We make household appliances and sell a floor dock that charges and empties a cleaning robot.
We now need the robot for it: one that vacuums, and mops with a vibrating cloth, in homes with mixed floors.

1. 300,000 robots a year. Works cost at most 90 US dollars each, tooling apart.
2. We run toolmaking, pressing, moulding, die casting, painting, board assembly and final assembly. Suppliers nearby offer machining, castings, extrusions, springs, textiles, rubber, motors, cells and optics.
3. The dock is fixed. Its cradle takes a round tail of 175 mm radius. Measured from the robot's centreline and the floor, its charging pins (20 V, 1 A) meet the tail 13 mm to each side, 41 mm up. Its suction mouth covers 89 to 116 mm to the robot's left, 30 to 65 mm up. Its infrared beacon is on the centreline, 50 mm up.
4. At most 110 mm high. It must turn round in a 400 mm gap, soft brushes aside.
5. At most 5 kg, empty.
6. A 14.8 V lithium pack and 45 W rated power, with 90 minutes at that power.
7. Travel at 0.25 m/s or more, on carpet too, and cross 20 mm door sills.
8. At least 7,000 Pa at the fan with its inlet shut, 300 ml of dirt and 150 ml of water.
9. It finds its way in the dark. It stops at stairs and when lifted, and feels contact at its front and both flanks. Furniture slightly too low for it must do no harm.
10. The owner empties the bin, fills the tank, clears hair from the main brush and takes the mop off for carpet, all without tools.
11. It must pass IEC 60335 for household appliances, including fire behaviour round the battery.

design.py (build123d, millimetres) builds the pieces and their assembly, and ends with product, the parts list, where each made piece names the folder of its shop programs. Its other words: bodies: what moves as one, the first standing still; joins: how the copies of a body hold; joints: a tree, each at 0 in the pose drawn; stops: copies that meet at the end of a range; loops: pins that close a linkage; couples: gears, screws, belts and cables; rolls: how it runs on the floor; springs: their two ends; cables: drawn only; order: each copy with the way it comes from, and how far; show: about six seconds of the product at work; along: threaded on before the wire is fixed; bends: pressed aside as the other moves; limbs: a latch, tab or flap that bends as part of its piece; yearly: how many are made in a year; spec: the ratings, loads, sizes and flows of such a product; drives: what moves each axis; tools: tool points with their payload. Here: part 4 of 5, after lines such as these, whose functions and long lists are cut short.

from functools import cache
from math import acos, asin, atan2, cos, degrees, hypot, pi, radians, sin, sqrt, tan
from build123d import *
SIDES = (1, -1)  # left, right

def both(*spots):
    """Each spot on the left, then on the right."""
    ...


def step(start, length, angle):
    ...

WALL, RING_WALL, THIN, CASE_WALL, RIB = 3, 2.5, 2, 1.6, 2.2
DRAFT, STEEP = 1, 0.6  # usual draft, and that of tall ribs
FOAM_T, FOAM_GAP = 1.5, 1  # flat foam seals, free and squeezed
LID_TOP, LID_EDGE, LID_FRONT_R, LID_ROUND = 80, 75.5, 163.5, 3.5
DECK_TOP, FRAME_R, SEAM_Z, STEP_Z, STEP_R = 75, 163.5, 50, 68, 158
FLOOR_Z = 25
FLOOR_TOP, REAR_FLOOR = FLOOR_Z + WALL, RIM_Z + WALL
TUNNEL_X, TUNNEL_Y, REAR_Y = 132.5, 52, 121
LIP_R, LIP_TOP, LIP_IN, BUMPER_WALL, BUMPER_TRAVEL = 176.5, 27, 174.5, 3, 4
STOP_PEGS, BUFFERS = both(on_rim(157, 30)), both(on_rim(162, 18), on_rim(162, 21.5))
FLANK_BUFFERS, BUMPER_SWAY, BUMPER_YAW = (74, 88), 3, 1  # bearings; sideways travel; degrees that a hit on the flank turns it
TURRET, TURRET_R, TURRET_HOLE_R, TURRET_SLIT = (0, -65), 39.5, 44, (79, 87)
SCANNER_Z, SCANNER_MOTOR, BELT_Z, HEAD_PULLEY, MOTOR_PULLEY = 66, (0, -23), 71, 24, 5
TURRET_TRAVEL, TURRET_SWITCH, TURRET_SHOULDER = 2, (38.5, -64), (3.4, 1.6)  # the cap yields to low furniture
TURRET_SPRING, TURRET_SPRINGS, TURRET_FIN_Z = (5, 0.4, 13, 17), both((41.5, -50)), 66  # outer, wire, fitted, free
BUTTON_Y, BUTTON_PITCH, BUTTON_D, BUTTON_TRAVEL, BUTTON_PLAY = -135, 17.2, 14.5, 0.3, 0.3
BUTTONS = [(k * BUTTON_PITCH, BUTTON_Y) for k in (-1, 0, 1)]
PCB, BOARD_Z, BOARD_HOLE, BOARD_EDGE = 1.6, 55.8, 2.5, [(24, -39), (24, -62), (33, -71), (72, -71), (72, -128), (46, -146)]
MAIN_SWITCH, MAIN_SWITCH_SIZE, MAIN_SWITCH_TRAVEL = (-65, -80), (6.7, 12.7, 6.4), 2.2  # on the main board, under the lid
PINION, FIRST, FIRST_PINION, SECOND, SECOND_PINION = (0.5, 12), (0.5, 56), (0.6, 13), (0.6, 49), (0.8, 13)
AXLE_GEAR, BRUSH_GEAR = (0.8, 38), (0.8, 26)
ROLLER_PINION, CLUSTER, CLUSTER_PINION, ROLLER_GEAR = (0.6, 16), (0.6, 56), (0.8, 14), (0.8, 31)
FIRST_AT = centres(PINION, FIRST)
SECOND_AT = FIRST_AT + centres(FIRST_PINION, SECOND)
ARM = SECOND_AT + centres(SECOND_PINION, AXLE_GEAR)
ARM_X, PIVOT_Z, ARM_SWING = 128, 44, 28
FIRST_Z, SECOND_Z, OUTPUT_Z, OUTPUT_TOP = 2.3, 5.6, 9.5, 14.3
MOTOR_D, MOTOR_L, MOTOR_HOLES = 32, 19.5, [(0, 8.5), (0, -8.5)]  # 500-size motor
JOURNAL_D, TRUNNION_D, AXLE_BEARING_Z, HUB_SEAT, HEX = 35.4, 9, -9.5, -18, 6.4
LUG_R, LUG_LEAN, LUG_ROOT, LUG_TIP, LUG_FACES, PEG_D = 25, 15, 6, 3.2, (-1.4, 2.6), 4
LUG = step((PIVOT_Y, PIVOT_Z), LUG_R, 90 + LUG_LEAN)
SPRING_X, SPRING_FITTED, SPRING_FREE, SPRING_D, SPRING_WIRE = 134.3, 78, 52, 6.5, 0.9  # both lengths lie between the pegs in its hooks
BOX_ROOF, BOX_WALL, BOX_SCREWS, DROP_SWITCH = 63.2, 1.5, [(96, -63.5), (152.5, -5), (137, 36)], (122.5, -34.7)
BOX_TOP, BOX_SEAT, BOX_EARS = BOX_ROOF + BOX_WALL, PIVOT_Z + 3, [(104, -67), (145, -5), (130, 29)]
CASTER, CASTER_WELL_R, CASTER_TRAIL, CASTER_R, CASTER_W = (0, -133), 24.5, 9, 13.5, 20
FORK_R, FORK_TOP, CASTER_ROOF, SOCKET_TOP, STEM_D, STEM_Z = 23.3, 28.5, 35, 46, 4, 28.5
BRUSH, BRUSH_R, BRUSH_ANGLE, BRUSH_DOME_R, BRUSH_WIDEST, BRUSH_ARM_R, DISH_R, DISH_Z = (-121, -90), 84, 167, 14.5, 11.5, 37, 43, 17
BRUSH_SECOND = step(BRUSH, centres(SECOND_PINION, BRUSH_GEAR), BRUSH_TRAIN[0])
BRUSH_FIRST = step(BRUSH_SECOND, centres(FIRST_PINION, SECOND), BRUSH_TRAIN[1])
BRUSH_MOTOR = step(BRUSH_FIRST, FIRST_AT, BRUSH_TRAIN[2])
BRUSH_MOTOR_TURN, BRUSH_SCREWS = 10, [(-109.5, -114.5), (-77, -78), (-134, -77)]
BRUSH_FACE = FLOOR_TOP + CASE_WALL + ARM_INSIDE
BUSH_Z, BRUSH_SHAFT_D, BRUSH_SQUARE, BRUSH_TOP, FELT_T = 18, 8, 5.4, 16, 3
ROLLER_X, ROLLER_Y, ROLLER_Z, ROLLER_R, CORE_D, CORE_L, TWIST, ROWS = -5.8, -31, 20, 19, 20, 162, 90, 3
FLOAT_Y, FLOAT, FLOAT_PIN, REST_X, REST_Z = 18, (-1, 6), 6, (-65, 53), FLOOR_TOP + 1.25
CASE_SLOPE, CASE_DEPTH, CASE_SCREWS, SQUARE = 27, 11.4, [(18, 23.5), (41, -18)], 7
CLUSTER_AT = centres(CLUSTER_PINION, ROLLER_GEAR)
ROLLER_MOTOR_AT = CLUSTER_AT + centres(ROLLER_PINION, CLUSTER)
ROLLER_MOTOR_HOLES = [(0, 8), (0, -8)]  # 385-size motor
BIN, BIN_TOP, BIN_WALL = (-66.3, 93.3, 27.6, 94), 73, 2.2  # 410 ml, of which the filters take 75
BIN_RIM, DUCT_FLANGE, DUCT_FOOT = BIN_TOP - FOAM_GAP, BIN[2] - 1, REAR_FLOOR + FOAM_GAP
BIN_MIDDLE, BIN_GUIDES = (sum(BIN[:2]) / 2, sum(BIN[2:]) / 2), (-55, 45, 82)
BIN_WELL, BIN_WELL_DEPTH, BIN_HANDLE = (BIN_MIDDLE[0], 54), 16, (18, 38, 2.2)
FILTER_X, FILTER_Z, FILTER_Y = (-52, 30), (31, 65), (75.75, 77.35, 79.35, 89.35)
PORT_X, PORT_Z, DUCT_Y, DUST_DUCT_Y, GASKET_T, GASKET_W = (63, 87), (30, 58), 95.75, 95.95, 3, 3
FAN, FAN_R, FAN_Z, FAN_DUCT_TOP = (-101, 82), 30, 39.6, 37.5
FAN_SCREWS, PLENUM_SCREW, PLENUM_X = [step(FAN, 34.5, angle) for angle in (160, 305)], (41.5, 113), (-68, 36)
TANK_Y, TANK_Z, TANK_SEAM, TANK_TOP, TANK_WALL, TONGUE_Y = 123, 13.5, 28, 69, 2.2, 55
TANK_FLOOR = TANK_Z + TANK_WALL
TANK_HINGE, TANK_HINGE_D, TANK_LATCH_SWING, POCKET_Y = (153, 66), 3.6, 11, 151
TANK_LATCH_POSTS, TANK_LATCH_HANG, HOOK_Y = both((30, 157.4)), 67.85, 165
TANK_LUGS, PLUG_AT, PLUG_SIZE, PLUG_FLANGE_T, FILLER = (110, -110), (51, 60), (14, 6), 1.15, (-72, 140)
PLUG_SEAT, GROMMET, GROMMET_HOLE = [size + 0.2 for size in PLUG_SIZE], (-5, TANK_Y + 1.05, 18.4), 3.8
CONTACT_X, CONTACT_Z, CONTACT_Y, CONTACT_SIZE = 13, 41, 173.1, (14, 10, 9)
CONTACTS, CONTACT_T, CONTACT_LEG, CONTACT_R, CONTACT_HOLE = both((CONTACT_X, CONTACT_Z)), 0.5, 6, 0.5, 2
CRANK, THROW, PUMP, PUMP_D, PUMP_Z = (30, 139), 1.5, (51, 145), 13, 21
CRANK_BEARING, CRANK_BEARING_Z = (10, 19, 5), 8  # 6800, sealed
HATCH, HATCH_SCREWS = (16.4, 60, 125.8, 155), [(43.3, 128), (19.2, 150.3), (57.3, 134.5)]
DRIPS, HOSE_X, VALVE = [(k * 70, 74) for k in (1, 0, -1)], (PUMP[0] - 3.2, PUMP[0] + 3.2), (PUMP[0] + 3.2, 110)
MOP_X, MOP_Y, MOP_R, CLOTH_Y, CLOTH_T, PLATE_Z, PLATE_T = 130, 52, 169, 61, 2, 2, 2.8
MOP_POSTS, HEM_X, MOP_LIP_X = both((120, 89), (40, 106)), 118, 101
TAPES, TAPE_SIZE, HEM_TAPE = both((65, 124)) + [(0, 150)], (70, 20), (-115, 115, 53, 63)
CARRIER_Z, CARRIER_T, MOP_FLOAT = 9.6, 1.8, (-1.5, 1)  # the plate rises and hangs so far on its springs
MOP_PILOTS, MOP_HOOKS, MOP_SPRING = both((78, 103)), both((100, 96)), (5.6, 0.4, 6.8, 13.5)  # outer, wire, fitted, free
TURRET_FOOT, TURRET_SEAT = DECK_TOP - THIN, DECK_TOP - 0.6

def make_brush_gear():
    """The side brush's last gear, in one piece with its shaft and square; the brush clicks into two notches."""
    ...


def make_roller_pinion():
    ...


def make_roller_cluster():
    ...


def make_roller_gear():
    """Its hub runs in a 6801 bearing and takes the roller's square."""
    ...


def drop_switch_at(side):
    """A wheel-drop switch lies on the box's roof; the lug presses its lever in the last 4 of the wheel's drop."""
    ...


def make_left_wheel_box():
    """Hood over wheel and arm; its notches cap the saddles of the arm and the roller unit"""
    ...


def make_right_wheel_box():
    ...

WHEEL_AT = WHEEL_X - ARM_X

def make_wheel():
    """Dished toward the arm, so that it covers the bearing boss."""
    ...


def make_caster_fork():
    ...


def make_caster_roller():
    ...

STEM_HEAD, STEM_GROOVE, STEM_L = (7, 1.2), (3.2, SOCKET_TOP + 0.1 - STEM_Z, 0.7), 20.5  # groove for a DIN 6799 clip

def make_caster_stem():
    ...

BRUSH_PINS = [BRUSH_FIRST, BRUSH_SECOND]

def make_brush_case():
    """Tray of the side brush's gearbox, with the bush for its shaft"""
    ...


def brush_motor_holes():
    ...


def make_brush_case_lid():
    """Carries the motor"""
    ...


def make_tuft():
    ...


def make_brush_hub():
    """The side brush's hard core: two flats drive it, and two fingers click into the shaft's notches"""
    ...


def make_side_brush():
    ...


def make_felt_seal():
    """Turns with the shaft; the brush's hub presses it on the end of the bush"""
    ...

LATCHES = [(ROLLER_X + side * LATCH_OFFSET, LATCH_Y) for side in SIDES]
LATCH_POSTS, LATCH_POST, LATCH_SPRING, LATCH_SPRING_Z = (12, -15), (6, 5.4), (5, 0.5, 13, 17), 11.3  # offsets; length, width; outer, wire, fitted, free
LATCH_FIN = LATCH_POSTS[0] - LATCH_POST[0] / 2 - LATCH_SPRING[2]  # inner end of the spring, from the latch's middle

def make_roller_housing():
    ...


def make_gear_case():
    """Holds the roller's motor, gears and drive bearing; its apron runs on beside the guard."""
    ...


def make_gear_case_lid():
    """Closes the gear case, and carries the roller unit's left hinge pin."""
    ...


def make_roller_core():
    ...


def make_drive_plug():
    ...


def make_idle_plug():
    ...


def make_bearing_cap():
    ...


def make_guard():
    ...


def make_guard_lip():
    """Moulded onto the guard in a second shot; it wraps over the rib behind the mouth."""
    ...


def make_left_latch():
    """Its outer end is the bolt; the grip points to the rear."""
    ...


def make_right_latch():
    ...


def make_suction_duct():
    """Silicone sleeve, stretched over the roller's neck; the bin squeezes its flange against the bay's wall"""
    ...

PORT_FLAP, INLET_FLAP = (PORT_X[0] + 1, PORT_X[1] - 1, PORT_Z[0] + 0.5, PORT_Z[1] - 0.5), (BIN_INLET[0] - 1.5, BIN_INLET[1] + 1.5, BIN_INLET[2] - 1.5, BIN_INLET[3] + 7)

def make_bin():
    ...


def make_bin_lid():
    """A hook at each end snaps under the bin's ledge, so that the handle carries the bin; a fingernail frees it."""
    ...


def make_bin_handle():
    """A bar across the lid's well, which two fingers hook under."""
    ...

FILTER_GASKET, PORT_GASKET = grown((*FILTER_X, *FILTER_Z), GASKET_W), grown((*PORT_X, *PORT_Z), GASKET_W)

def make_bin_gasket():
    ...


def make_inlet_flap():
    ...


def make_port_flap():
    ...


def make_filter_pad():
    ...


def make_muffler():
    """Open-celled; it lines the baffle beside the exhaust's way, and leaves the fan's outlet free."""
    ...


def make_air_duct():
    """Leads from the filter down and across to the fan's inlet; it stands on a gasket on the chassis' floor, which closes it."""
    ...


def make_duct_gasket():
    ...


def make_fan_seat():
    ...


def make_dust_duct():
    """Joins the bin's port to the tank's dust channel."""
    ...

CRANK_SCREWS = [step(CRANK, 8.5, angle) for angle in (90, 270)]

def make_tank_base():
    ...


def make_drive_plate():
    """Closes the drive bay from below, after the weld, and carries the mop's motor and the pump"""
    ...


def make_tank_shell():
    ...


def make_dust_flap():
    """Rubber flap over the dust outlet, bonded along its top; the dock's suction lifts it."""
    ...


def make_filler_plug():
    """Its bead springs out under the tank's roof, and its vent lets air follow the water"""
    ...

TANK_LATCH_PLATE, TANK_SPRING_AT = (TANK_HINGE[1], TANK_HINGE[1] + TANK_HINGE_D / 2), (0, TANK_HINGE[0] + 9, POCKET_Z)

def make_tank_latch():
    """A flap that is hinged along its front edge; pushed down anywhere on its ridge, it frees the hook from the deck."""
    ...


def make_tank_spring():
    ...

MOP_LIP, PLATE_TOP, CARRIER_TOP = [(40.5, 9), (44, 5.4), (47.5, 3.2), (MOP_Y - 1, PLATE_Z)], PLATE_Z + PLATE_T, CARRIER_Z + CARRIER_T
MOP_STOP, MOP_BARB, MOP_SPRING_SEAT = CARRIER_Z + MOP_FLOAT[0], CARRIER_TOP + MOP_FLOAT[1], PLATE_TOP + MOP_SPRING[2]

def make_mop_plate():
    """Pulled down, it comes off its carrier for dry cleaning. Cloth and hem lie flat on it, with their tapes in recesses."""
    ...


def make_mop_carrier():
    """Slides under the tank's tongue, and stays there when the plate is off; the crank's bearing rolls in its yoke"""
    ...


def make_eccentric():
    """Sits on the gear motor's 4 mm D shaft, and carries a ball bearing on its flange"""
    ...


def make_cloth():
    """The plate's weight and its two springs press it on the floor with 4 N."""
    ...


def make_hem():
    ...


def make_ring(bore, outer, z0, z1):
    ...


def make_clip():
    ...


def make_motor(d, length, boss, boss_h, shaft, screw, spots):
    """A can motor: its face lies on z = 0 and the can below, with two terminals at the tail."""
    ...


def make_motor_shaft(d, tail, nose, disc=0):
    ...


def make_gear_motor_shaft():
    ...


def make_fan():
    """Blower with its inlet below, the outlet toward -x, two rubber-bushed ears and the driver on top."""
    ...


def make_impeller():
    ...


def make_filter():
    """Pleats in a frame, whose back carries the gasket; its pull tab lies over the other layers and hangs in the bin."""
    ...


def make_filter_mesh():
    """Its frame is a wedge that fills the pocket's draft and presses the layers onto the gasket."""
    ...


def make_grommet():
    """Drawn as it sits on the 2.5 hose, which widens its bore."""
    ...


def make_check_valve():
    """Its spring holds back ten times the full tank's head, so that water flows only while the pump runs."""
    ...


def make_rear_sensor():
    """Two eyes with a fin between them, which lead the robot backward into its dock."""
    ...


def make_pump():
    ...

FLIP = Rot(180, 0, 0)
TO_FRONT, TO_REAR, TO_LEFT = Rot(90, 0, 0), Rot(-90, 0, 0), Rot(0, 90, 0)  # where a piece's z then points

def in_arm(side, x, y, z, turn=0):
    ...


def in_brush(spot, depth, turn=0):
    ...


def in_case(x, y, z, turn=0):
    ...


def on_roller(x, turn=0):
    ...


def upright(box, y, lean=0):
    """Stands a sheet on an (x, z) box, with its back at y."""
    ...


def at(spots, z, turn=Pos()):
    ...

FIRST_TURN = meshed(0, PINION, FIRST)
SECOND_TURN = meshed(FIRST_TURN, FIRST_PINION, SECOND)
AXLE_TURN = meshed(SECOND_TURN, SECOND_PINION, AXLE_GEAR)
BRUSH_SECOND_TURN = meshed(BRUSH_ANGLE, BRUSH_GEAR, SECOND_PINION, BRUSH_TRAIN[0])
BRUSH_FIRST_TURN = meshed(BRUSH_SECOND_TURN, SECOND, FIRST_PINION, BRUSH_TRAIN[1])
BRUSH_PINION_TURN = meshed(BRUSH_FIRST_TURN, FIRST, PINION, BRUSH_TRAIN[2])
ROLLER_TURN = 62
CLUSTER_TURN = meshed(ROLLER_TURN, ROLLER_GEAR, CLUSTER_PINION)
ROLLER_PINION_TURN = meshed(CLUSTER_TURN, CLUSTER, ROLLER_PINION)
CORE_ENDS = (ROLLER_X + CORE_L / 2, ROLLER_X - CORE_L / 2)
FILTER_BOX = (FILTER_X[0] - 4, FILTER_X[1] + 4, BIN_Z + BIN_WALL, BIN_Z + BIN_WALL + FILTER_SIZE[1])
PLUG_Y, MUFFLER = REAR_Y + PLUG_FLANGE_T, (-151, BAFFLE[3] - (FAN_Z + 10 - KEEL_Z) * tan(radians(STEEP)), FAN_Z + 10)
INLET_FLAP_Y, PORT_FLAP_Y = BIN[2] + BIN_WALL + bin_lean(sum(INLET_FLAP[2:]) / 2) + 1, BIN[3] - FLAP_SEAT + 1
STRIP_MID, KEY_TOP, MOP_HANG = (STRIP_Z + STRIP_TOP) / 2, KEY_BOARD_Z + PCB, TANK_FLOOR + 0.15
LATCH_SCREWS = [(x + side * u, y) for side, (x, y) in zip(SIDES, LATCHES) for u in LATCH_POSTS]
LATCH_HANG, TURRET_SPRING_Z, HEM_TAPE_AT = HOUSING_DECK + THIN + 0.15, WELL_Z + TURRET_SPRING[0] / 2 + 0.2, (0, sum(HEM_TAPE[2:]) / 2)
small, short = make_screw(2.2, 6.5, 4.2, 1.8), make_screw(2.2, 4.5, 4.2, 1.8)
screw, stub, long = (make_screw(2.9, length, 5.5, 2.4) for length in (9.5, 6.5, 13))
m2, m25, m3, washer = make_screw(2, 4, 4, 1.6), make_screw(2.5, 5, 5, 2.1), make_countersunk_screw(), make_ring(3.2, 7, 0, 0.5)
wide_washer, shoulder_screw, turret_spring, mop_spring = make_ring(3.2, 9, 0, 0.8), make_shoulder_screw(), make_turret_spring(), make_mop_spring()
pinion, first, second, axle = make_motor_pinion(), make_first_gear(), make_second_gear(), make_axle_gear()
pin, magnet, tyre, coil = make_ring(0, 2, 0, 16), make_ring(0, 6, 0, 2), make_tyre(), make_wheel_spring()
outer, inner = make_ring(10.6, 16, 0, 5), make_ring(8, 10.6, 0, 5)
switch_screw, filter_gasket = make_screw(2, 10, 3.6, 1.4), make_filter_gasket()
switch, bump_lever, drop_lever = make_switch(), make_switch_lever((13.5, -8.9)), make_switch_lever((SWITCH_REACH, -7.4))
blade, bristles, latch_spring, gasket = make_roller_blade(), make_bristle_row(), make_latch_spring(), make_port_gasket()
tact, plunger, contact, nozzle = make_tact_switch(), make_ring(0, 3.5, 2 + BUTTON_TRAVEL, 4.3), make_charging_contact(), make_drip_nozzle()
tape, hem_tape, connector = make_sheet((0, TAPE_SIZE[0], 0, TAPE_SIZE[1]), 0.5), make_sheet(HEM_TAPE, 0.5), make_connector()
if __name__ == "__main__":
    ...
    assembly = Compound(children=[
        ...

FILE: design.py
        *[in_arm(side, FIRST_AT, 0, FIRST_Z, FIRST_TURN) * first for side in SIDES],  # First gear
        *[in_arm(side, SECOND_AT, 0, SECOND_Z, SECOND_TURN) * second for side in SIDES],  # Second gear
        *[in_arm(side, ARM, 0, 0, AXLE_TURN) * axle for side in SIDES],  # Axle gear
        *[in_arm(side, ARM, 0, AXLE_BEARING_Z) * outer for side in SIDES],  # Axle bearing outer
        *[in_arm(side, ARM, 0, AXLE_BEARING_Z) * inner for side in SIDES],  # Axle bearing inner
        *[in_arm(side, ARM, 0, WHEEL_AT, AXLE_TURN) * make_wheel() for side in SIDES],  # Wheel
        *[in_arm(side, ARM, 0, WHEEL_AT, AXLE_TURN) * tyre for side in SIDES],  # Tyre
        *[in_arm(side, ARM, 0, HUB_SEAT - THIN) * FLIP * screw for side in SIDES],  # Wheel screw
        Pos() * make_left_wheel_box(),  # Left wheel box-1
        Pos() * make_right_wheel_box(),  # Right wheel box-1
        *[place * screw for place in at(both(*BOX_SCREWS), BOX_SEAT)],  # Box screw
        *[Pos(side * SPRING_X, LUG[0] + PEG_D / 2, LUG[1]) * TO_REAR * coil for side in SIDES],  # Wheel spring
        *[drop_switch_at(side) * switch for side in SIDES],  # Drop switch
        *[drop_switch_at(side) * drop_lever for side in SIDES],  # Drop switch lever

        Pos(*CASTER) * make_caster_fork(),  # Caster fork-1
        Pos(0, CASTER[1] - CASTER_TRAIL, CASTER_R) * TO_LEFT * make_caster_roller(),  # Caster roller-1
        Pos(0, CASTER[1] - CASTER_TRAIL, CASTER_R) * TO_LEFT * Pos(0, 0, -18) * make_ring(0, 3, 0, 36),  # Caster pin-1
        Pos(*CASTER, STEM_Z) * make_caster_stem(),  # Caster stem-1
        Pos(*CASTER, STEM_Z + STEM_GROOVE[1] + 0.05) * make_clip(),  # Stem clip-1

        Pos() * make_brush_case(),  # Brush case-1
        Pos() * make_brush_case_lid(),  # Brush case lid-1
        *[place * screw for place in at(BRUSH_SCREWS, BRUSH_FACE)],  # Brush case screw
        in_brush(BRUSH_MOTOR, 0, BRUSH_MOTOR_TURN + 90) * make_motor(MOTOR_D, MOTOR_L, 6.5, 1.4, 2, 2, MOTOR_HOLES),  # Brush motor-1
        in_brush(BRUSH_MOTOR, 0) * make_motor_shaft(2, -MOTOR_L, 5.4),  # Brush motor shaft-1
        *[in_brush(spot, CASE_WALL) * m2 for spot in brush_motor_holes()],  # Motor screw
        in_brush(BRUSH_MOTOR, 2, BRUSH_PINION_TURN) * pinion,  # Motor pinion-3
        *[in_brush(spot, 0.15) * pin for spot in BRUSH_PINS],  # Gear pin
        in_brush(BRUSH_FIRST, FIRST_Z, BRUSH_FIRST_TURN) * first,  # First gear-3
        in_brush(BRUSH_SECOND, SECOND_Z, BRUSH_SECOND_TURN) * second,  # Second gear-3
        Pos(*BRUSH) * Rot(0, 0, BRUSH_ANGLE) * make_brush_gear(),  # Brush gear-1
        Pos(*BRUSH, BUSH_Z - FELT_T) * make_felt_seal(),  # Felt seal-1
        Pos(*BRUSH) * Rot(0, 0, BRUSH_ANGLE) * make_side_brush(),  # Side brush-1
        Pos(*BRUSH) * Rot(0, 0, BRUSH_ANGLE) * make_brush_hub(),  # Brush hub-1
        *[Pos(*BRUSH) * Rot(0, 0, BRUSH_ANGLE + 120 * k) * make_tuft() for k in range(3)],  # Tuft

        Pos() * make_roller_housing(),  # Roller housing-1
        in_case(0, 0, 0) * make_gear_case(),  # Gear case-1
        in_case(0, 0, 0) * make_gear_case_lid(),  # Gear case lid-1
        *[in_case(*spot, CASE_DEPTH + CASE_WALL) * small for spot in CASE_SCREWS],  # Gear lid screw
        *[in_case(*spot, -2.22) * FLIP * small for spot in CASE_SCREWS],  # Gear case screw
        in_case(ROLLER_MOTOR_AT, 0, 0) * make_motor(27.7, 38, 10, 2.5, 2.3, 2.5, ROLLER_MOTOR_HOLES),  # Roller motor-1
        in_case(ROLLER_MOTOR_AT, 0, 0) * make_motor_shaft(2.3, -38, 11),  # Roller motor shaft-1
        *[in_case(ROLLER_MOTOR_AT + x, y, 1.5) * m25 for x, y in ROLLER_MOTOR_HOLES],  # Roller motor screw
        in_case(ROLLER_MOTOR_AT, 0, 6.8, ROLLER_PINION_TURN) * make_roller_pinion(),  # Roller pinion-1
        in_case(CLUSTER_AT, 0, 0.4) * make_ring(0, 3, 0, 12),  # Cluster pin-1
        in_case(CLUSTER_AT, 0, 10.85, CLUSTER_TURN) * FLIP * make_roller_cluster(),  # Roller cluster-1
        in_case(0, 0, 0, ROLLER_TURN) * make_roller_gear(),  # Roller gear-1
        in_case(0, 0, -3.5) * make_ring(14.9, 21, 0, 5),  # Drive bearing outer-1
        in_case(0, 0, -3.5) * make_ring(12, 14.9, 0, 5),  # Drive bearing inner-1
        on_roller(ROLLER_X) * make_roller_core(),  # Roller core-1
        *[on_roller(ROLLER_X, 360 * k / ROWS) * blade for k in range(ROWS)],  # Roller blade
        *[on_roller(ROLLER_X, 360 * (k + 0.5) / ROWS) * bristles for k in range(ROWS)],  # Bristle row
        on_roller(CORE_ENDS[0]) * make_drive_plug(),  # Drive plug-1
        on_roller(CORE_ENDS[1]) * FLIP * make_idle_plug(),  # Idle plug-1
        on_roller(CORE_ENDS[1] - 3.2) * FLIP * make_ring(5.6, 9, 0, 4),  # Idle bearing outer-1
        on_roller(CORE_ENDS[1] - 3.2) * FLIP * make_ring(4, 5.6, 0, 4),  # Idle bearing inner-1
        on_roller(CORE_ENDS[1] - 3.2) * FLIP * make_bearing_cap(),  # Bearing cap-1
        Pos() * make_guard(),  # Guard-1
        Pos() * make_guard_lip(),  # Guard lip-1
        Pos(*LATCHES[0]) * make_left_latch(),  # Left latch-1
        Pos(*LATCHES[1]) * make_right_latch(),  # Right latch-1
        *[Pos(x + side * LATCH_FIN, y, LATCH_SPRING_Z) * Rot(0, side * 90, 0) * latch_spring for side, (x, y) in zip(SIDES, LATCHES)],  # Latch spring
        *[place * washer for place in at(LATCH_SCREWS, LATCH_HANG)],  # Latch washer
        *[place * stub for place in at(LATCH_SCREWS, LATCH_HANG + 0.5)],  # Latch screw
        Pos(ROLLER_X, 0) * make_suction_duct(),  # Suction duct-1

        Pos() * make_bin(),  # Bin-1
        Pos() * make_bin_lid(),  # Bin lid-1
        Pos(*BIN_WELL, DECK_TOP - 1) * make_bin_handle(),  # Bin handle-1
        Pos(0, 0, BIN_TOP - FOAM_T) * make_bin_gasket(),  # Bin gasket-1
        upright(INLET_FLAP, INLET_FLAP_Y, -STEEP) * make_inlet_flap(),  # Inlet flap-1
        upright(PORT_FLAP, PORT_FLAP_Y) * make_port_flap(),  # Port flap-1
        upright(FILTER_BOX, FILTER_Y[1]) * make_filter_mesh(),  # Filter mesh-1
        upright(FILTER_BOX, FILTER_Y[2]) * make_filter_pad(),  # Filter pad-1
        upright(FILTER_BOX, FILTER_Y[3]) * make_filter(),  # Fine filter-1
        Pos() * make_air_duct(),  # Air duct-1
        Pos(*PLENUM_SCREW, FAN_DUCT_TOP) * screw,  # Duct screw-1
        upright(FILTER_GASKET, DUCT_Y + (sum(FILTER_Z) / 2 - REAR_FLOOR) * tan(radians(STEEP)), STEEP) * filter_gasket,  # Filter gasket-1
        upright(FILTER_GASKET, FILTER_Y[3] + GASKET_T) * filter_gasket,  # Filter gasket-2
        Pos(0, 0, DUCT_FOOT - FOAM_T) * make_duct_gasket(),  # Duct gasket-1
        Pos() * make_dust_duct(),  # Dust duct-1
        *[upright(PORT_GASKET, y) * gasket for y in (DUST_DUCT_Y, REAR_Y + GASKET_T)],  # Port gasket
        Pos(*FAN, FAN_DUCT_TOP) * make_fan_seat(),  # Fan seat-1
        Pos(*FAN, FAN_Z) * make_fan(),  # Fan-1
        Pos(*FAN, FAN_Z) * make_impeller(),  # Impeller-1
        *[place * long for place in at(FAN_SCREWS, FAN_Z + 2)],  # Fan screw
        Pos(*MUFFLER) * Rot(STEEP - 90, 0, 0) * make_muffler(),  # Muffler-1

        Pos() * make_tank_base(),  # Tank base-1
        Pos() * make_tank_shell(),  # Tank shell-1
        Pos() * make_dust_flap(),  # Dust flap-1
        Pos(*FILLER, TANK_TOP) * make_filler_plug(),  # Filler plug-1
        Pos() * make_tank_latch(),  # Tank latch-1
        Pos(*TANK_SPRING_AT) * make_tank_spring(),  # Tank spring-1
        *[place * wide_washer for place in at(TANK_LATCH_POSTS, TANK_LATCH_HANG)],  # Tank latch washer

        *[place * small for place in at(TANK_LATCH_POSTS, TANK_LATCH_HANG + 0.8)],  # Tank latch screw
        *[Pos(side * CONTACT_X, CONTACT_Y + CONTACT_T, CONTACT_Z) * TO_FRONT * contact for side in SIDES],  # Charging contact
        Pos(PLUG_AT[0], PLUG_Y, PLUG_AT[1]) * connector,  # Tank plug-1
        Pos(PLUG_AT[0], PLUG_Y, PLUG_AT[1]) * FLIP * connector,  # Tank socket-1
        Pos() * make_rear_sensor(),  # Rear sensor-1
        Pos() * make_drive_plate(),  # Drive plate-1
        *[place * small for place in at(HATCH_SCREWS, TANK_Z, FLIP)],  # Drive plate screw
        Pos(*CRANK, TANK_FLOOR) * Rot(0, 180, 0) * make_motor(25, 36, 7, 2.1, 4, 3, MOTOR_HOLES),  # Mop motor-1
        Pos(*CRANK, TANK_FLOOR) * Rot(0, 180, 0) * make_gear_motor_shaft(),  # Mop motor shaft-1
        *[place * m3 for place in at(CRANK_SCREWS, TANK_Z, FLIP)],  # Mop motor screw
        Pos(*CRANK) * make_eccentric(),  # Eccentric-1
        Pos(CRANK[0], CRANK[1] + THROW, CRANK_BEARING_Z) * make_ring(*CRANK_BEARING[:2], 0, CRANK_BEARING[2]),  # Crank bearing-1
        Pos(*PUMP, PUMP_Z) * make_pump(),  # Pump-1
        Pos(*GROMMET) * TO_REAR * make_grommet(),  # Hose grommet-1
        Pos(*VALVE, TANK_FLOOR) * make_check_valve(),  # Check valve-1
        *[place * nozzle for place in at(DRIPS, TANK_FLOOR)],  # Drip nozzle
        Pos() * make_mop_plate(),  # Mop plate-1
        Pos() * make_mop_carrier(),  # Mop carrier-1
        *[place * mop_spring for place in at(MOP_PILOTS, PLATE_TOP)],  # Mop spring
        *[place * wide_washer for place in at(MOP_POSTS, MOP_HANG)],  # Mop washer
        *[place * stub for place in at(MOP_POSTS, MOP_HANG + 0.8)],  # Mop screw
        *[place * tape for place in at(TAPES, CLOTH_T + 0.5)],  # Hook tape
        *[place * tape for place in at(TAPES, CLOTH_T)],  # Loop tape
        Pos(*HEM_TAPE_AT, CLOTH_T + 1.5) * hem_tape,  # Hem hook tape-1
        Pos(*HEM_TAPE_AT, CLOTH_T + 1) * hem_tape,  # Hem loop tape-1
        Pos() * make_cloth(),  # Cloth-1
        Pos(0, (MOP_Y + CLOTH_Y + 4) / 2, CLOTH_T) * make_hem(),  # Hem-1
    ])


# Product

WHITE, BLACK, GREY, BLUE, IVORY = "#f1f0f5 plastic", "#1a1a1d plastic", "#77777c plastic", "#2238d8 plastic", "#e6e2d6 plastic"
X, Y, Z = [1, 0, 0], [0, 1, 0], [0, 0, 1]
LEFT, RIGHT, FRONT, REAR, ABOVE, BELOW = X, [-1, 0, 0], [0, -1, 0], Y, Z, [0, 0, -1]
HANDS = [("left", 1, 1), ("right", -1, 2)]  # name, side, number of its copies


def made(material, finish, *names, **more):
    return {name: {"folder": name.lower().replace(" ", "_"), "material": material, "finish": finish, **more} for name in names}


def standard(size, *names):
    return {name: {"bought": size} for name in names}


def bought(what, finish, material, grams, **more):
    return {"bought": what, "finish": finish, "material": material, "grams": grams, **more}


def tapped(d, pitch, spots):
    return [{"male": False, "d": d, "pitch": pitch, "from": [*spot, 0], "to": [*spot, -4.5]} for spot in spots]


def copies(name, *numbers):
    """Copies by their numbers; one number alone is a count."""
    return [f"{name}-{n}" for n in (range(1, numbers[0] + 1) if len(numbers) == 1 else numbers)]


def put(what, way=None, travel=60, **more):
    return {"put": what if isinstance(what, list) else [what], **({"from": way, "travel": travel} if way else {}), **more}


def hinge(name, on, point, axis, **more):
    return {"name": name, "type": "hinge", "on": on, "moves": name, "at": list(point), "axis": axis, **more}


def slide(name, on, point, axis, travel, **more):
    return {"name": name, "type": "slide", "on": on, "moves": name, "at": list(point), "axis": axis, "range": travel, **more}


def gearing(follows, drive, wheel, pinion, between):
    return {"follows": follows, "drive": drive, "ratio": -wheel[1] / pinion[1], "between": between}


def stop(joint, value, *between):
    return {"joint": joint, "at": value, "between": list(between)}


def flap(name, box, y, root, angle):
    """A rubber flap that is bonded along its top and bends below that."""
    width, height = box[1] - box[0], box[3] - box[2]
    return {"name": name.lower(), "of": f"{name}-1", "box": [[-width, -height, -1], [width, height / 2 - root, 2]], "at": [sum(box[:2]) / 2, y, box[3] - root], "axis": X, "range": [0, angle]}


def lead(d, finish, body, start, leaves, way, end, enters, end_body=None, side=1):
    """A cable or hose from a terminal, through points on its way, to another terminal."""
    points = [Vector(p) for p in (start, *way, end)]
    headings = [Vector(leaves), *[(b - a).normalized() + (c - b).normalized() for a, b, c in zip(points, points[1:], points[2:])], Vector(enters)]
    bodies = [body] + [end_body or body] * (len(points) - 1)
    return {"d": d, "finish": finish, "through": [[b, [side * p.X, p.Y, p.Z], [side * h.X, h.Y, h.Z]] for b, p, h in zip(bodies, points, (h.normalized() for h in headings))]}


def twin(cable):
    """Feed and return of a cable: side by side, and parted at both ends for their terminals."""
    d, way = cable["d"] / 2, cable["through"]
    offsets = [Vector(heading).cross(Vector(1, 2, 3)).normalized() * (d / 2 if 0 < k < len(way) - 1 else 1.4) for k, (_, _, heading) in enumerate(way)]
    return [{**cable, "d": d, "through": [[body, list(Vector(point) + side * by), heading] for (body, point, heading), by in zip(way, offsets)]} for side in SIDES]


def to_board(d, colour, body, start, leaves, way, socket, side=1, along=0):
    """A cable to a socket of the main board; along: its place in the row of pins."""
    x, y = step(SOCKETS[socket], along, 90 * (1 - side) if "loom" in socket else 90)
    return lead(d, f"{colour} rubber", body, start, leaves, way, (side * x, y, SOCKET_Z), BELOW, "frame", side)


SOCKET_Z, BRUSH_TAIL, MOP_TAIL = BOARD_Z + PCB + 3, BRUSH_FACE + MOTOR_L + 1.5, TANK_FLOOR + 37.5  # leads end inside their plugs, which stand 7.3 to 10.5 high in 14.6 of room
SOCKETS = {  # on the main board
    "left wheel": (67, -99), "tank": (67, -118), "battery": (63.5, -86.5), "roller": (56.5, -104), "speaker": (56.5, -113), "left loom": (54, -127), "front sensor": (42, -122),
    "right wheel": (-67, -99), "fan": (-67, -118), "brush": (-56.5, -92), "right loom": (-54, -127), "carpet": (-42, -122),
    "scanner": (-27.5, -98.5), "turret": (-17.5, -98.5), "keys": (-24, -103.4),  # under the window in the scanner's well
}
BRUSH_MOTOR_NAME = "brushed DC motor 500, 12 V 5600 rpm, stall 16 mNm 0.85 A, knurled shaft"
WHEEL_MOTOR = BRUSH_MOTOR_NAME + ", with 8-pole magnet and Hall encoder"
ROLLER_MOTOR = "brushed DC motor 385, 14.4 V 12500 rpm 10 W, stall 38 mNm 3.5 A, knurled shaft"
MOP_MOTOR = "gear motor 25 mm, 12 V 480 rpm 2 W, 0.04 Nm"
BLOWER = "brushless motor with blower 14.4 V 30 W 42000 rpm 8000 Pa, ball bearings, with driver, PWM input and speed output"
SCANNER = "laser distance scanner 360 degrees 5 V 1.5 W, with motor, belt and angle ring"
BUMP_SWITCH, DROP_SWITCH_NAME, KEY_SWITCH = "micro switch with long leaf lever 30 V 0.1 A", "micro switch with leaf lever 30 V 0.1 A", "tact switch 6 x 6 x 4.3 12 V 50 mA"
TAPE, NARROW_TAPE, CONNECTOR, SLIDE_SWITCH = "hook and loop tape 20 mm", "hook and loop tape 10 mm", "sprung connector 8 poles 2 A", "slide switch with long knob 30 V 3 A"

PIECES = {
    **made("PC-ABS V0", BLACK, "Chassis", "Bottom cover"),
    **made("PC-ABS", WHITE, "Deck", "Lid", "Bumper", "Turret cap"),
    **made("PC-ABS", BLACK, "Left arm", "Right arm", "Left arm cover", "Right arm cover", "Left wheel box", "Right wheel box", "Roller housing", "Gear case", "Gear case lid", "Guard", "Mop plate"),
    **made("ABS", BLACK, "Front strip", "Side strip", "Wheel", "Brush case lid", "Air duct", "Dust duct"),
    **made("PC", WHITE, "Button"),
    **made("PC", "#060607 plastic", "Front window", "Side window"),
    **made("PC", "clear", "Bin", "Bin lid", "Bin handle"),
    **made("ABS", GREY, "Drive plug", "Idle plug"),
    **made("PC-ABS", GREY, "Tank shell"),
    **made("PC-ABS", "#3c3c40 plastic", "Tank base", "Drive plate"),
    **made("ABS", "#d8d8dc plastic", "Roller core", "Tank latch"),
    **made("acetal (POM)", IVORY, "Motor pinion", "Second gear", "Roller pinion", "Roller gear", "Eccentric"),
    **made("PA6", IVORY, "First gear", "Axle gear", "Brush gear", "Roller cluster"),
    **made("acetal (POM)", BLACK, "Caster roller", "Bearing cap", "Brush case", "Brush hub", "Mop carrier"),
    **made("PA6", BLACK, "Caster fork"),
    **made("acetal (POM)", BLUE, "Left latch", "Right latch"),
    **made("TPE", "#7c7c80 rubber", "Tyre"),
    **made("TPE", "black rubber", "Side brush", "Guard lip"),
    **made("rubber EPDM", "#2238d8 rubber", "Roller blade"),
    **made("rubber EPDM", "#85858a rubber", "Dust flap"),
    **made("rubber EPDM", "black rubber", "Inlet flap", "Port flap"),
    **made("silicone", "dark grey rubber", "Suction duct", "Filler plug"),
    **made("foam", "dark grey foam", "Filter gasket", "Port gasket", "Bin gasket", "Duct gasket", "Fan seat", "Muffler", "Battery pad"),
    **made("felt", "white felt", "Felt seal", "Filter pad"),
    **made("fabric", "#a3a3b4 fabric", "Cloth"),
    **made("fabric", "white fabric", "Hem"),
    **made("stainless spring steel 301", "stainless steel", "Bumper spring", flexible=True),
    **made("stainless steel 304", "stainless steel", "Wheel spring", "Latch spring", "Tank spring", "Turret spring", "Mop spring"),
    **made("cold-heading steel C10C", "zinc steel", "Caster stem"),
    **made("brass C260", "nickel", "Charging contact"),
    **made("FR4", "green", "Main board", "Key board"),
    **standard("TAPPING 2.9x9.5", "Deck screw", "Cover screw", "Wheel screw", "Box screw", "Brush case screw", "Duct screw", "Sensor screw"),
    **standard("TAPPING 2.9x6.5", "Latch screw", "Mop screw"),
    **standard("TAPPING 2.9x13", "Fan screw"),
    **standard("TAPPING 2.2x6.5", "Drive plate screw", "Scanner screw", "Board screw", "Key board screw", "Strip screw", "Arm screw", "Gear lid screw", "Gear case screw", "Tank latch screw"),
    **standard("TAPPING 2.2x4.5", "Spring screw"),
    **standard("ISO7045 M2x4", "Motor screw"),  # this and the next two come with a locking patch
    **standard("ISO7045 M2.5x5", "Roller motor screw"),
    **standard("ISO10642 M3x6", "Mop motor screw"),
    **standard("ISO7089 M3", "Latch washer"),
    **standard("BEARING 6800", "Crank bearing"),
    **standard("DIN6799 3.2", "Stem clip"),
    **standard("MAGNET 6x2", "Deck magnet", "Lid magnet"),
    **standard("BEARING 688", "Axle bearing outer", "Axle bearing inner"),
    **standard("BEARING 6801", "Drive bearing outer", "Drive bearing inner"),
    **standard("BEARING 684", "Idle bearing outer", "Idle bearing inner"),
    "Switch screw": bought("thread-forming screw for plastics 2 x 10", "zinc steel", "steel", 0.3, threads=[{"male": True, "d": 2, "pitch": -0.9, "from": [0, 0, 0], "to": [0, 0, -10]}]),
    "Turret screw": bought("thread-forming shoulder screw for plastics 2.2 x 5.5, shoulder 3.4 x 1.6", "zinc steel", "steel", 0.4, threads=[{"male": True, "d": 2.2, "pitch": -0.8, "from": [0, 0, 0], "to": [0, 0, -5.5]}]),
    **dict.fromkeys(("Tank latch washer", "Mop washer"), bought("large washer ISO 7093 M3, 9 x 0.8", "stainless steel", "stainless steel 304", 0.35)),
    "Gear pin": bought("hardened axle pin 2 x 16, knurled at one end", "steel", "steel", 0.4),
    "Cluster pin": bought("hardened axle pin 3 x 12, knurled at one end", "steel", "steel", 0.7),
    "Caster pin": bought("hardened stainless axle pin 3 x 36, knurled at one end", "stainless steel", "stainless steel 420", 2),
    "Hose grommet": bought("silicone grommet for a 2.5 hose in a 3.8 hole", "dark grey rubber", "silicone", 0.2),
    "Battery connector": bought("latching plug and panel socket, 3 poles 10 A", WHITE, "PA6", 3),
    "Battery": bought("lithium-ion battery of eight 18650 cells 4S2P 14.8 V 5200 mAh with protection board and thermistor", "#2a5fc4 plastic", "PVC", 385),
    "Wheel motor": bought(WHEEL_MOTOR, "zinc steel", "steel", 55, threads=tapped(2, 0.4, MOTOR_HOLES)),
    "Wheel motor shaft": bought(WHEEL_MOTOR, "steel", "steel", 2),
    "Brush motor": bought(BRUSH_MOTOR_NAME, "zinc steel", "steel", 48, threads=tapped(2, 0.4, MOTOR_HOLES)),
    "Brush motor shaft": bought(BRUSH_MOTOR_NAME, "steel", "steel", 0.6),
    "Roller motor": bought(ROLLER_MOTOR, "zinc steel", "steel", 80, threads=tapped(2.5, 0.45, ROLLER_MOTOR_HOLES)),
    "Roller motor shaft": bought(ROLLER_MOTOR, "steel", "steel", 1.6),
    "Mop motor": bought(MOP_MOTOR, "zinc steel", "steel", 83, threads=tapped(3, 0.5, MOTOR_HOLES)),
    "Mop motor shaft": bought(MOP_MOTOR, "steel", "steel", 1.9),
    "Fan": bought(BLOWER, BLACK, "PBT-GF30", 135),
    "Impeller": bought(BLOWER, BLACK, "PBT-GF30", 35),
    "Scanner base": bought(SCANNER, BLACK, "PC", 90),
    "Scanner head": bought(SCANNER, "#08080a plastic", "PC", 65),
    "Scanner pulley": bought(SCANNER, BLACK, "acetal (POM)", 3),
    "Scanner belt": bought("round belt 1.5 x 175", "black rubber", "rubber", 1),
    "Pump": bought("diaphragm pump 3 V 0.5 W", WHITE, "ABS", 16),
    "Drip nozzle": bought("drip nozzle with hose tee 2.5 mm", WHITE, "ABS", 0.3),
    "Check valve": bought("spring check valve for 2.5 mm hose, opens at 5 kPa", WHITE, "ABS", 0.4),
    "Speaker": bought("loudspeaker 28 mm 8 ohm 1 W", BLACK, "steel", 9),
    "Cliff sensor": bought("infrared cliff sensor 3.3 V 20 mA", "#08080a plastic", "PC", 4),
    "Wall sensor": bought("infrared wall sensor 3.3 V 20 mA", BLACK, "PC", 3),
    "Front sensor": bought("infrared obstacle sensor and dock receiver 3.3 V 60 mA", BLACK, "PC", 12),
    "Rear sensor": bought("twin infrared dock receiver 3.3 V 2 mA", "#08080a plastic", "PC", 1),
    "Carpet sensor": bought("ultrasonic carpet sensor 3.3 V 10 mA", BLACK, "ABS", 4),
    "Bumper switch": bought(BUMP_SWITCH, BLACK, "PBT-GF30", 0.6),
    "Bumper switch lever": bought(BUMP_SWITCH, "stainless steel", "stainless spring steel 301", 0.2, flexible=True),
    "Drop switch": bought(DROP_SWITCH_NAME, BLACK, "PBT-GF30", 0.6),
    "Drop switch lever": bought(DROP_SWITCH_NAME, "stainless steel", "stainless spring steel 301", 0.1, flexible=True),
    "Turret switch": bought(DROP_SWITCH_NAME, BLACK, "PBT-GF30", 0.6),
    "Turret switch lever": bought(DROP_SWITCH_NAME, "stainless steel", "stainless spring steel 301", 0.1, flexible=True),
    "Main switch": bought(SLIDE_SWITCH, BLACK, "PA6", 1.5),
    "Main switch knob": bought(SLIDE_SWITCH, "#c0281e plastic", "PA6", 0.3),
    "Key switch": bought(KEY_SWITCH, BLACK, "PA6", 0.2),
    "Key plunger": bought(KEY_SWITCH, BLACK, "PA6", 0.05),
    "Tank plug": bought(CONNECTOR, BLACK, "PA6", 2),
    "Tank socket": bought(CONNECTOR, BLACK, "PA6", 2),
    "Tuft": bought("tuft of nylon bristles", "#6a6a6c plastic", "nylon bristle", 0.4, flexible=True),
    "Bristle row": bought("row of stapled nylon tufts", "#9a9a9c plastic", "nylon bristle", 3, flexible=True),
    "Filter mesh": bought("framed filter mesh 90 x 47", "grey plastic", "PP", 5),
    "Fine filter": bought("pleated filter F9 90 x 47 x 10 with pull tab", "white paper", "paper", 14),
    "Hook tape": bought(TAPE, BLACK, "fabric", 0.6),
    "Loop tape": bought(TAPE, "white fabric", "fabric", 0.6),
    "Hem hook tape": bought(NARROW_TAPE, BLACK, "fabric", 0.8),
    "Hem loop tape": bought(NARROW_TAPE, "white fabric", "fabric", 0.8),
}

BODIES = {
    "frame": ["Chassis-1"],
    "bumper": ["Bumper-1", "Front window-1", "Front strip-1", *copies("Side window", 2), *copies("Side strip", 2), *copies("Strip screw", 8)],
    "lid": ["Lid-1", *copies("Lid magnet", 4)],
    "bin": ["Bin-1", "Bin lid-1", "Bin handle-1", "Bin gasket-1", "Inlet flap-1", "Port flap-1", "Filter mesh-1", "Filter pad-1", "Fine filter-1", "Filter gasket-2"],
    "scanner": ["Scanner head-1"], "scanner motor": ["Scanner pulley-1"], "fan": ["Impeller-1"], "turret": ["Turret cap-1"], "main switch": ["Main switch knob-1"],
    "caster": ["Caster fork-1", "Caster pin-1", "Caster stem-1", "Stem clip-1"], "caster roller": ["Caster roller-1"],
    "side brush": ["Brush gear-1", "Side brush-1", "Brush hub-1", "Felt seal-1", *copies("Tuft", 3)],
    "brush second gear": ["Second gear-3"], "brush first gear": ["First gear-3"], "brush rotor": ["Brush motor shaft-1", "Motor pinion-3"],
    "roller unit": ["Roller housing-1", "Gear case-1", "Gear case lid-1", "Roller motor-1", "Cluster pin-1", "Drive bearing outer-1", "Idle bearing outer-1", "Bearing cap-1", "Guard-1", "Guard lip-1",
                    "Suction duct-1", *copies("Gear lid screw", 2), *copies("Gear case screw", 2), *copies("Roller motor screw", 2), *copies("Latch spring", 2)],
    "roller": ["Roller core-1", "Drive plug-1", "Idle plug-1", "Roller gear-1", "Drive bearing inner-1", "Idle bearing inner-1", *copies("Roller blade", ROWS), *copies("Bristle row", ROWS)],
    "roller cluster": ["Roller cluster-1"], "roller rotor": ["Roller motor shaft-1", "Roller pinion-1"],
    "tank": ["Tank base-1", "Tank shell-1", "Dust flap-1", "Filler plug-1", "Tank spring-1", "Tank plug-1", "Mop motor-1", "Pump-1", "Hose grommet-1", *copies("Tank latch washer", 2), *copies("Tank latch screw", 2),
             *copies("Charging contact", 2), *copies("Mop motor screw", 2), *copies("Drip nozzle", 3), "Check valve-1", "Rear sensor-1", "Drive plate-1", *copies("Drive plate screw", 3)],
    "tank latch": ["Tank latch-1"], "mop crank": ["Mop motor shaft-1", "Eccentric-1", "Crank bearing-1"],
    "mop carrier": ["Mop carrier-1", *copies("Mop washer", 4), *copies("Mop screw", 4)],
    "mop plate": ["Mop plate-1", "Cloth-1", "Hem-1", "Hem hook tape-1", "Hem loop tape-1", *copies("Mop spring", 2), *copies("Hook tape", 3), *copies("Loop tape", 3)],
    **{f"button {n}": [f"Button-{n}", f"Key plunger-{n}"] for n in (1, 2, 3)},
}

JOINS = [
    *[[copy, "Deck-1", "glue"] for copy in copies("Deck magnet", 4)], *[[copy, "Lid-1", "glue"] for copy in copies("Lid magnet", 4)],
    *[[copy, "Bumper-1", "glue"] for copy in ("Front window-1", *copies("Side window", 2))],
    *[[copy, "Key board-1", "solder"] for copy in copies("Key switch", 3)], ["Main switch-1", "Main board-1", "solder"],
    *[[copy, "Chassis-1", "glue"] for copy in ("Carpet sensor-1", "Speaker-1", "Dust duct-1", "Tank socket-1", "Battery connector-1", "Battery pad-1", "Muffler-1")],
    *[[copy, "Chassis-1", "snap"] for copy in copies("Cliff sensor", 6)],
    # A press fit in plastics has a knurl, or it only locates: shoulders shut the bearings and the eccentric in, and head and clip the caster's stem.
    ["Caster pin-1", "Caster fork-1", "press"], ["Caster stem-1", "Caster fork-1", "press"],
    ["Motor pinion-3", "Brush motor shaft-1", "press"], ["Brush hub-1", "Brush gear-1", "snap"], ["Side brush-1", "Brush hub-1", "overmould"],
    *[[copy, "Brush case-1", "press"] for copy in copies("Gear pin", 5, 6)], *[["Side brush-1", copy, "overmould"] for copy in copies("Tuft", 3)],
    ["Roller pinion-1", "Roller motor shaft-1", "press"], ["Cluster pin-1", "Gear case-1", "press"], ["Drive bearing outer-1", "Gear case-1", "press"], ["Roller gear-1", "Drive bearing inner-1", "press"],
    ["Idle bearing outer-1", "Bearing cap-1", "press"], ["Idle plug-1", "Idle bearing inner-1", "press"],
    *[[copy, "Roller core-1", "glue"] for copy in ("Drive plug-1", "Idle plug-1")], *[[copy, "Roller core-1", "snap"] for copy in copies("Roller blade", ROWS)],
    *[[copy, "Roller core-1", "press"] for copy in copies("Bristle row", ROWS)],  # each tuft is punched into its hole on a wire staple
    ["Guard lip-1", "Guard-1", "overmould"], ["Suction duct-1", "Roller housing-1", "press"],
    ["Bin lid-1", "Bin-1", "snap"], ["Bin handle-1", "Bin lid-1", "weld"], ["Bin gasket-1", "Bin lid-1", "glue"], ["Filter gasket-2", "Fine filter-1", "glue"], ["Inlet flap-1", "Bin-1", "glue"], ["Port flap-1", "Bin-1", "glue"],
    *[[copy, "Air duct-1", "glue"] for copy in ("Filter gasket-1", "Duct gasket-1", "Fan seat-1")], ["Port gasket-1", "Dust duct-1", "glue"], ["Port gasket-2", "Chassis-1", "glue"],
    ["Tank shell-1", "Tank base-1", "weld"],  # ultrasonically, while both halves are still bare; the water bay is leak-tested then
    ["Filler plug-1", "Tank shell-1", "press"],  # pushed in and pulled out by hand
    ["Eccentric-1", "Mop motor shaft-1", "press"], ["Crank bearing-1", "Eccentric-1", "press"], ["Pump-1", "Drive plate-1", "glue"], *[[copy, "Mop plate-1", "press"] for copy in copies("Mop spring", 2)],
    *[[copy, "Tank shell-1", "glue"] for copy in ("Dust flap-1", "Tank plug-1", "Rear sensor-1", *copies("Charging contact", 2))], *[[copy, "Tank base-1", "glue"] for copy in ("Check valve-1", *copies("Drip nozzle", 3))],
    *[[copy, "Mop plate-1", "glue"] for copy in ("Hem hook tape-1", *copies("Hook tape", 3))], *[[copy, "Cloth-1", "sew"] for copy in ("Hem-1", *copies("Loop tape", 3))], ["Hem loop tape-1", "Hem-1", "sew"],
]

MOP_HOOK_BEND = 5
ROLLER_AXIS, MOP_PIN = (ROLLER_X, ROLLER_Y, ROLLER_Z), (CRANK[0], CRANK[1] + THROW, CARRIER_Z + 1)
JOINTS = [
    hinge("caster", "frame", (*CASTER, CASTER_ROOF), Z),
    hinge("caster roller", "caster", (0, CASTER[1] - CASTER_TRAIL, CASTER_R), X),
    hinge("side brush", "frame", (*BRUSH, FLOOR_Z), Z),
    hinge("brush second gear", "frame", in_brush(BRUSH_SECOND, OUTPUT_Z).position, Z),
    hinge("brush first gear", "frame", in_brush(BRUSH_FIRST, SECOND_Z).position, Z),
    hinge("brush rotor", "frame", in_brush(BRUSH_MOTOR, 0).position, Z),
    hinge("roller unit", "frame", (0, FLOAT_Y, PIVOT_Z), RIGHT, range=list(FLOAT), holds_by="load", lifted=True),  # floats: the floor carries it, and carpet lifts it
    hinge("roller", "roller unit", ROLLER_AXIS, X),
    hinge("roller cluster", "roller unit", in_case(CLUSTER_AT, 0, 6).position, X),
    hinge("roller rotor", "roller unit", in_case(ROLLER_MOTOR_AT, 0, 0).position, X),
    hinge("scanner", "frame", (*TURRET, BELT_Z), Z),
    hinge("scanner motor", "frame", (*SCANNER_MOTOR, SCANNER_Z), Z),
    hinge("fan", "frame", (*FAN, FAN_Z + 22), Z),
    {"name": "bumper", "type": "turn-slide", "on": "frame", "moves": "bumper", "at": [0, STOP_PEGS[0][1], STRIP_MID], "axis": Y, "about": Z,  # a hit on a flank swings it, and works that side's switch
     "range": {"slide": [0, BUMPER_TRAVEL], "turn": [-BUMPER_YAW, BUMPER_YAW]}, "after": {"bumper.slide": BUMPER_TRAVEL / 2}},
    slide("turret", "frame", (*TURRET, TURRET_FOOT), Y, [0, TURRET_TRAVEL]),
    slide("main switch", "frame", (*MAIN_SWITCH, BOARD_Z + PCB + 4), Y, [0, MAIN_SWITCH_TRAVEL], holds_by=["Main switch knob-1", "Main switch-1"]),
    slide("lid", "frame", (0, 0, LID_TOP), Z, [0, 150], comes_out=True),
    slide("bin", "frame", (*BIN_MIDDLE, SEAM_Z), Z, [0, 60], comes_out=True, after={"lid": 150}),
    slide("tank", "frame", (0, TANK_Y, TANK_SEAM), Y, [0, 140], comes_out=True, after={"tank latch": TANK_LATCH_SWING}),
    hinge("tank latch", "tank", (0, *TANK_HINGE), RIGHT, range=[0, TANK_LATCH_SWING]),
    hinge("mop crank", "tank", (*CRANK, TANK_FLOOR), Z),
    slide("mop carrier", "tank", (0, MOP_POSTS[0][1], TANK_Z), X, [-THROW, THROW]),
    slide("mop plate", "mop carrier", (0, MOP_PILOTS[0][1], CARRIER_TOP), BELOW, [MOP_FLOAT[0], 20], comes_out=True, lifted=True, after={f"{hand} mop hook": MOP_HOOK_BEND for hand, _, _ in HANDS}),
    # A button rests on its plunger, and only the button rises into its play
    *[slide(f"button {n}", "frame", (*spot, DECK_TOP), BELOW, [-BUTTON_PLAY, BUTTON_TRAVEL], holds_by=[f"Key plunger-{n}", f"Key switch-{n}"]) for n, spot in enumerate(BUTTONS, 1)],
]
STOPS = [
    stop("bumper.slide", 0, "Front strip-1", "Chassis-1"), stop("bumper.slide", BUMPER_TRAVEL, "Bumper-1", "Chassis-1"),
    *[stop("turret", value, "Turret cap-1", "Turret screw-1") for value in (0, TURRET_TRAVEL)], *[stop("main switch", value, "Main switch knob-1", "Main switch-1") for value in (0, MAIN_SWITCH_TRAVEL)],
    stop("mop plate", MOP_FLOAT[0], "Mop plate-1", "Mop carrier-1"),
    stop("roller unit", FLOAT[0], "Roller housing-1", "Chassis-1"), stop("roller unit", FLOAT[1], "Roller housing-1", "Deck-1"),
    stop("tank latch", 0, "Tank latch-1", "Tank latch washer-1"), stop("tank latch", TANK_LATCH_SWING, "Tank latch-1", "Tank shell-1"),
    stop("lid", 0, "Lid-1", "Deck-1"), stop("bin", 0, "Bin-1", "Chassis-1"), stop("tank", 0, "Tank plug-1", "Tank socket-1"),
    *[s for n in (1, 2, 3) for s in (stop(f"button {n}", -BUTTON_PLAY, f"Button-{n}", "Deck-1"), stop(f"button {n}", BUTTON_TRAVEL, f"Key plunger-{n}", f"Key switch-{n}"))],
]
COUPLES = [
    gearing("brush second gear", "side brush", BRUSH_GEAR, SECOND_PINION, ["Second gear-3", "Brush gear-1"]),
    gearing("brush first gear", "brush second gear", SECOND, FIRST_PINION, ["First gear-3", "Second gear-3"]),
    gearing("brush rotor", "brush first gear", FIRST, PINION, ["Motor pinion-3", "First gear-3"]),
    gearing("roller cluster", "roller", ROLLER_GEAR, CLUSTER_PINION, ["Roller cluster-1", "Roller gear-1"]),
    gearing("roller rotor", "roller cluster", CLUSTER, ROLLER_PINION, ["Roller pinion-1", "Roller cluster-1"]),
    {"follows": "scanner motor", "drive": "scanner", "between": ["Scanner pulley-1", "Scanner head-1"], "belt": "Scanner belt-1"},
]
DRIVES = [
    {"joint": "roller", "by": ["Roller motor-1", "Roller motor shaft-1"], "rated": 0.06, "peak": 0.23, "speed": 7200},  # 7.75 : 1
    {"joint": "side brush", "by": ["Brush motor-1", "Brush motor shaft-1"], "rated": 0.04, "peak": 0.4, "speed": 840},  # 35 : 1
    {"joint": "scanner", "by": ["Scanner base-1", "Scanner pulley-1"], "rated": 0.002, "peak": 0.005, "speed": 1800},
    {"joint": "fan", "by": ["Fan-1", "Impeller-1"], "rated": 0.005, "peak": 0.015, "speed": 252000},  # 22 W at the shaft; the impeller's rim runs at 110 m/s
    {"joint": "mop crank", "by": ["Mop motor-1", "Mop motor shaft-1"], "rated": 0.04, "peak": 0.12, "speed": 2880},
]
SPRINGS = [{"copy": "Tank spring-1", "from": ["tank", TANK_SPRING_AT], "to": ["tank latch", [*TANK_SPRING_AT[:2], TANK_LATCH_PLATE[0]]]}]
SPRINGS += [{"copy": f"Turret spring-{n}", "from": ["turret", [x, y, TURRET_SPRING_Z]], "to": ["frame", [x, y + TURRET_SPRING[2], TURRET_SPRING_Z]]} for n, (x, y) in enumerate(TURRET_SPRINGS, 1)]
SPRINGS += [{"copy": f"Mop spring-{n}", "from": ["mop plate", [*spot, PLATE_TOP]], "to": ["mop carrier", [*spot, MOP_SPRING_SEAT]]} for n, spot in enumerate(MOP_PILOTS, 1)]
WHEEL_STEPS, CABLES = [], []
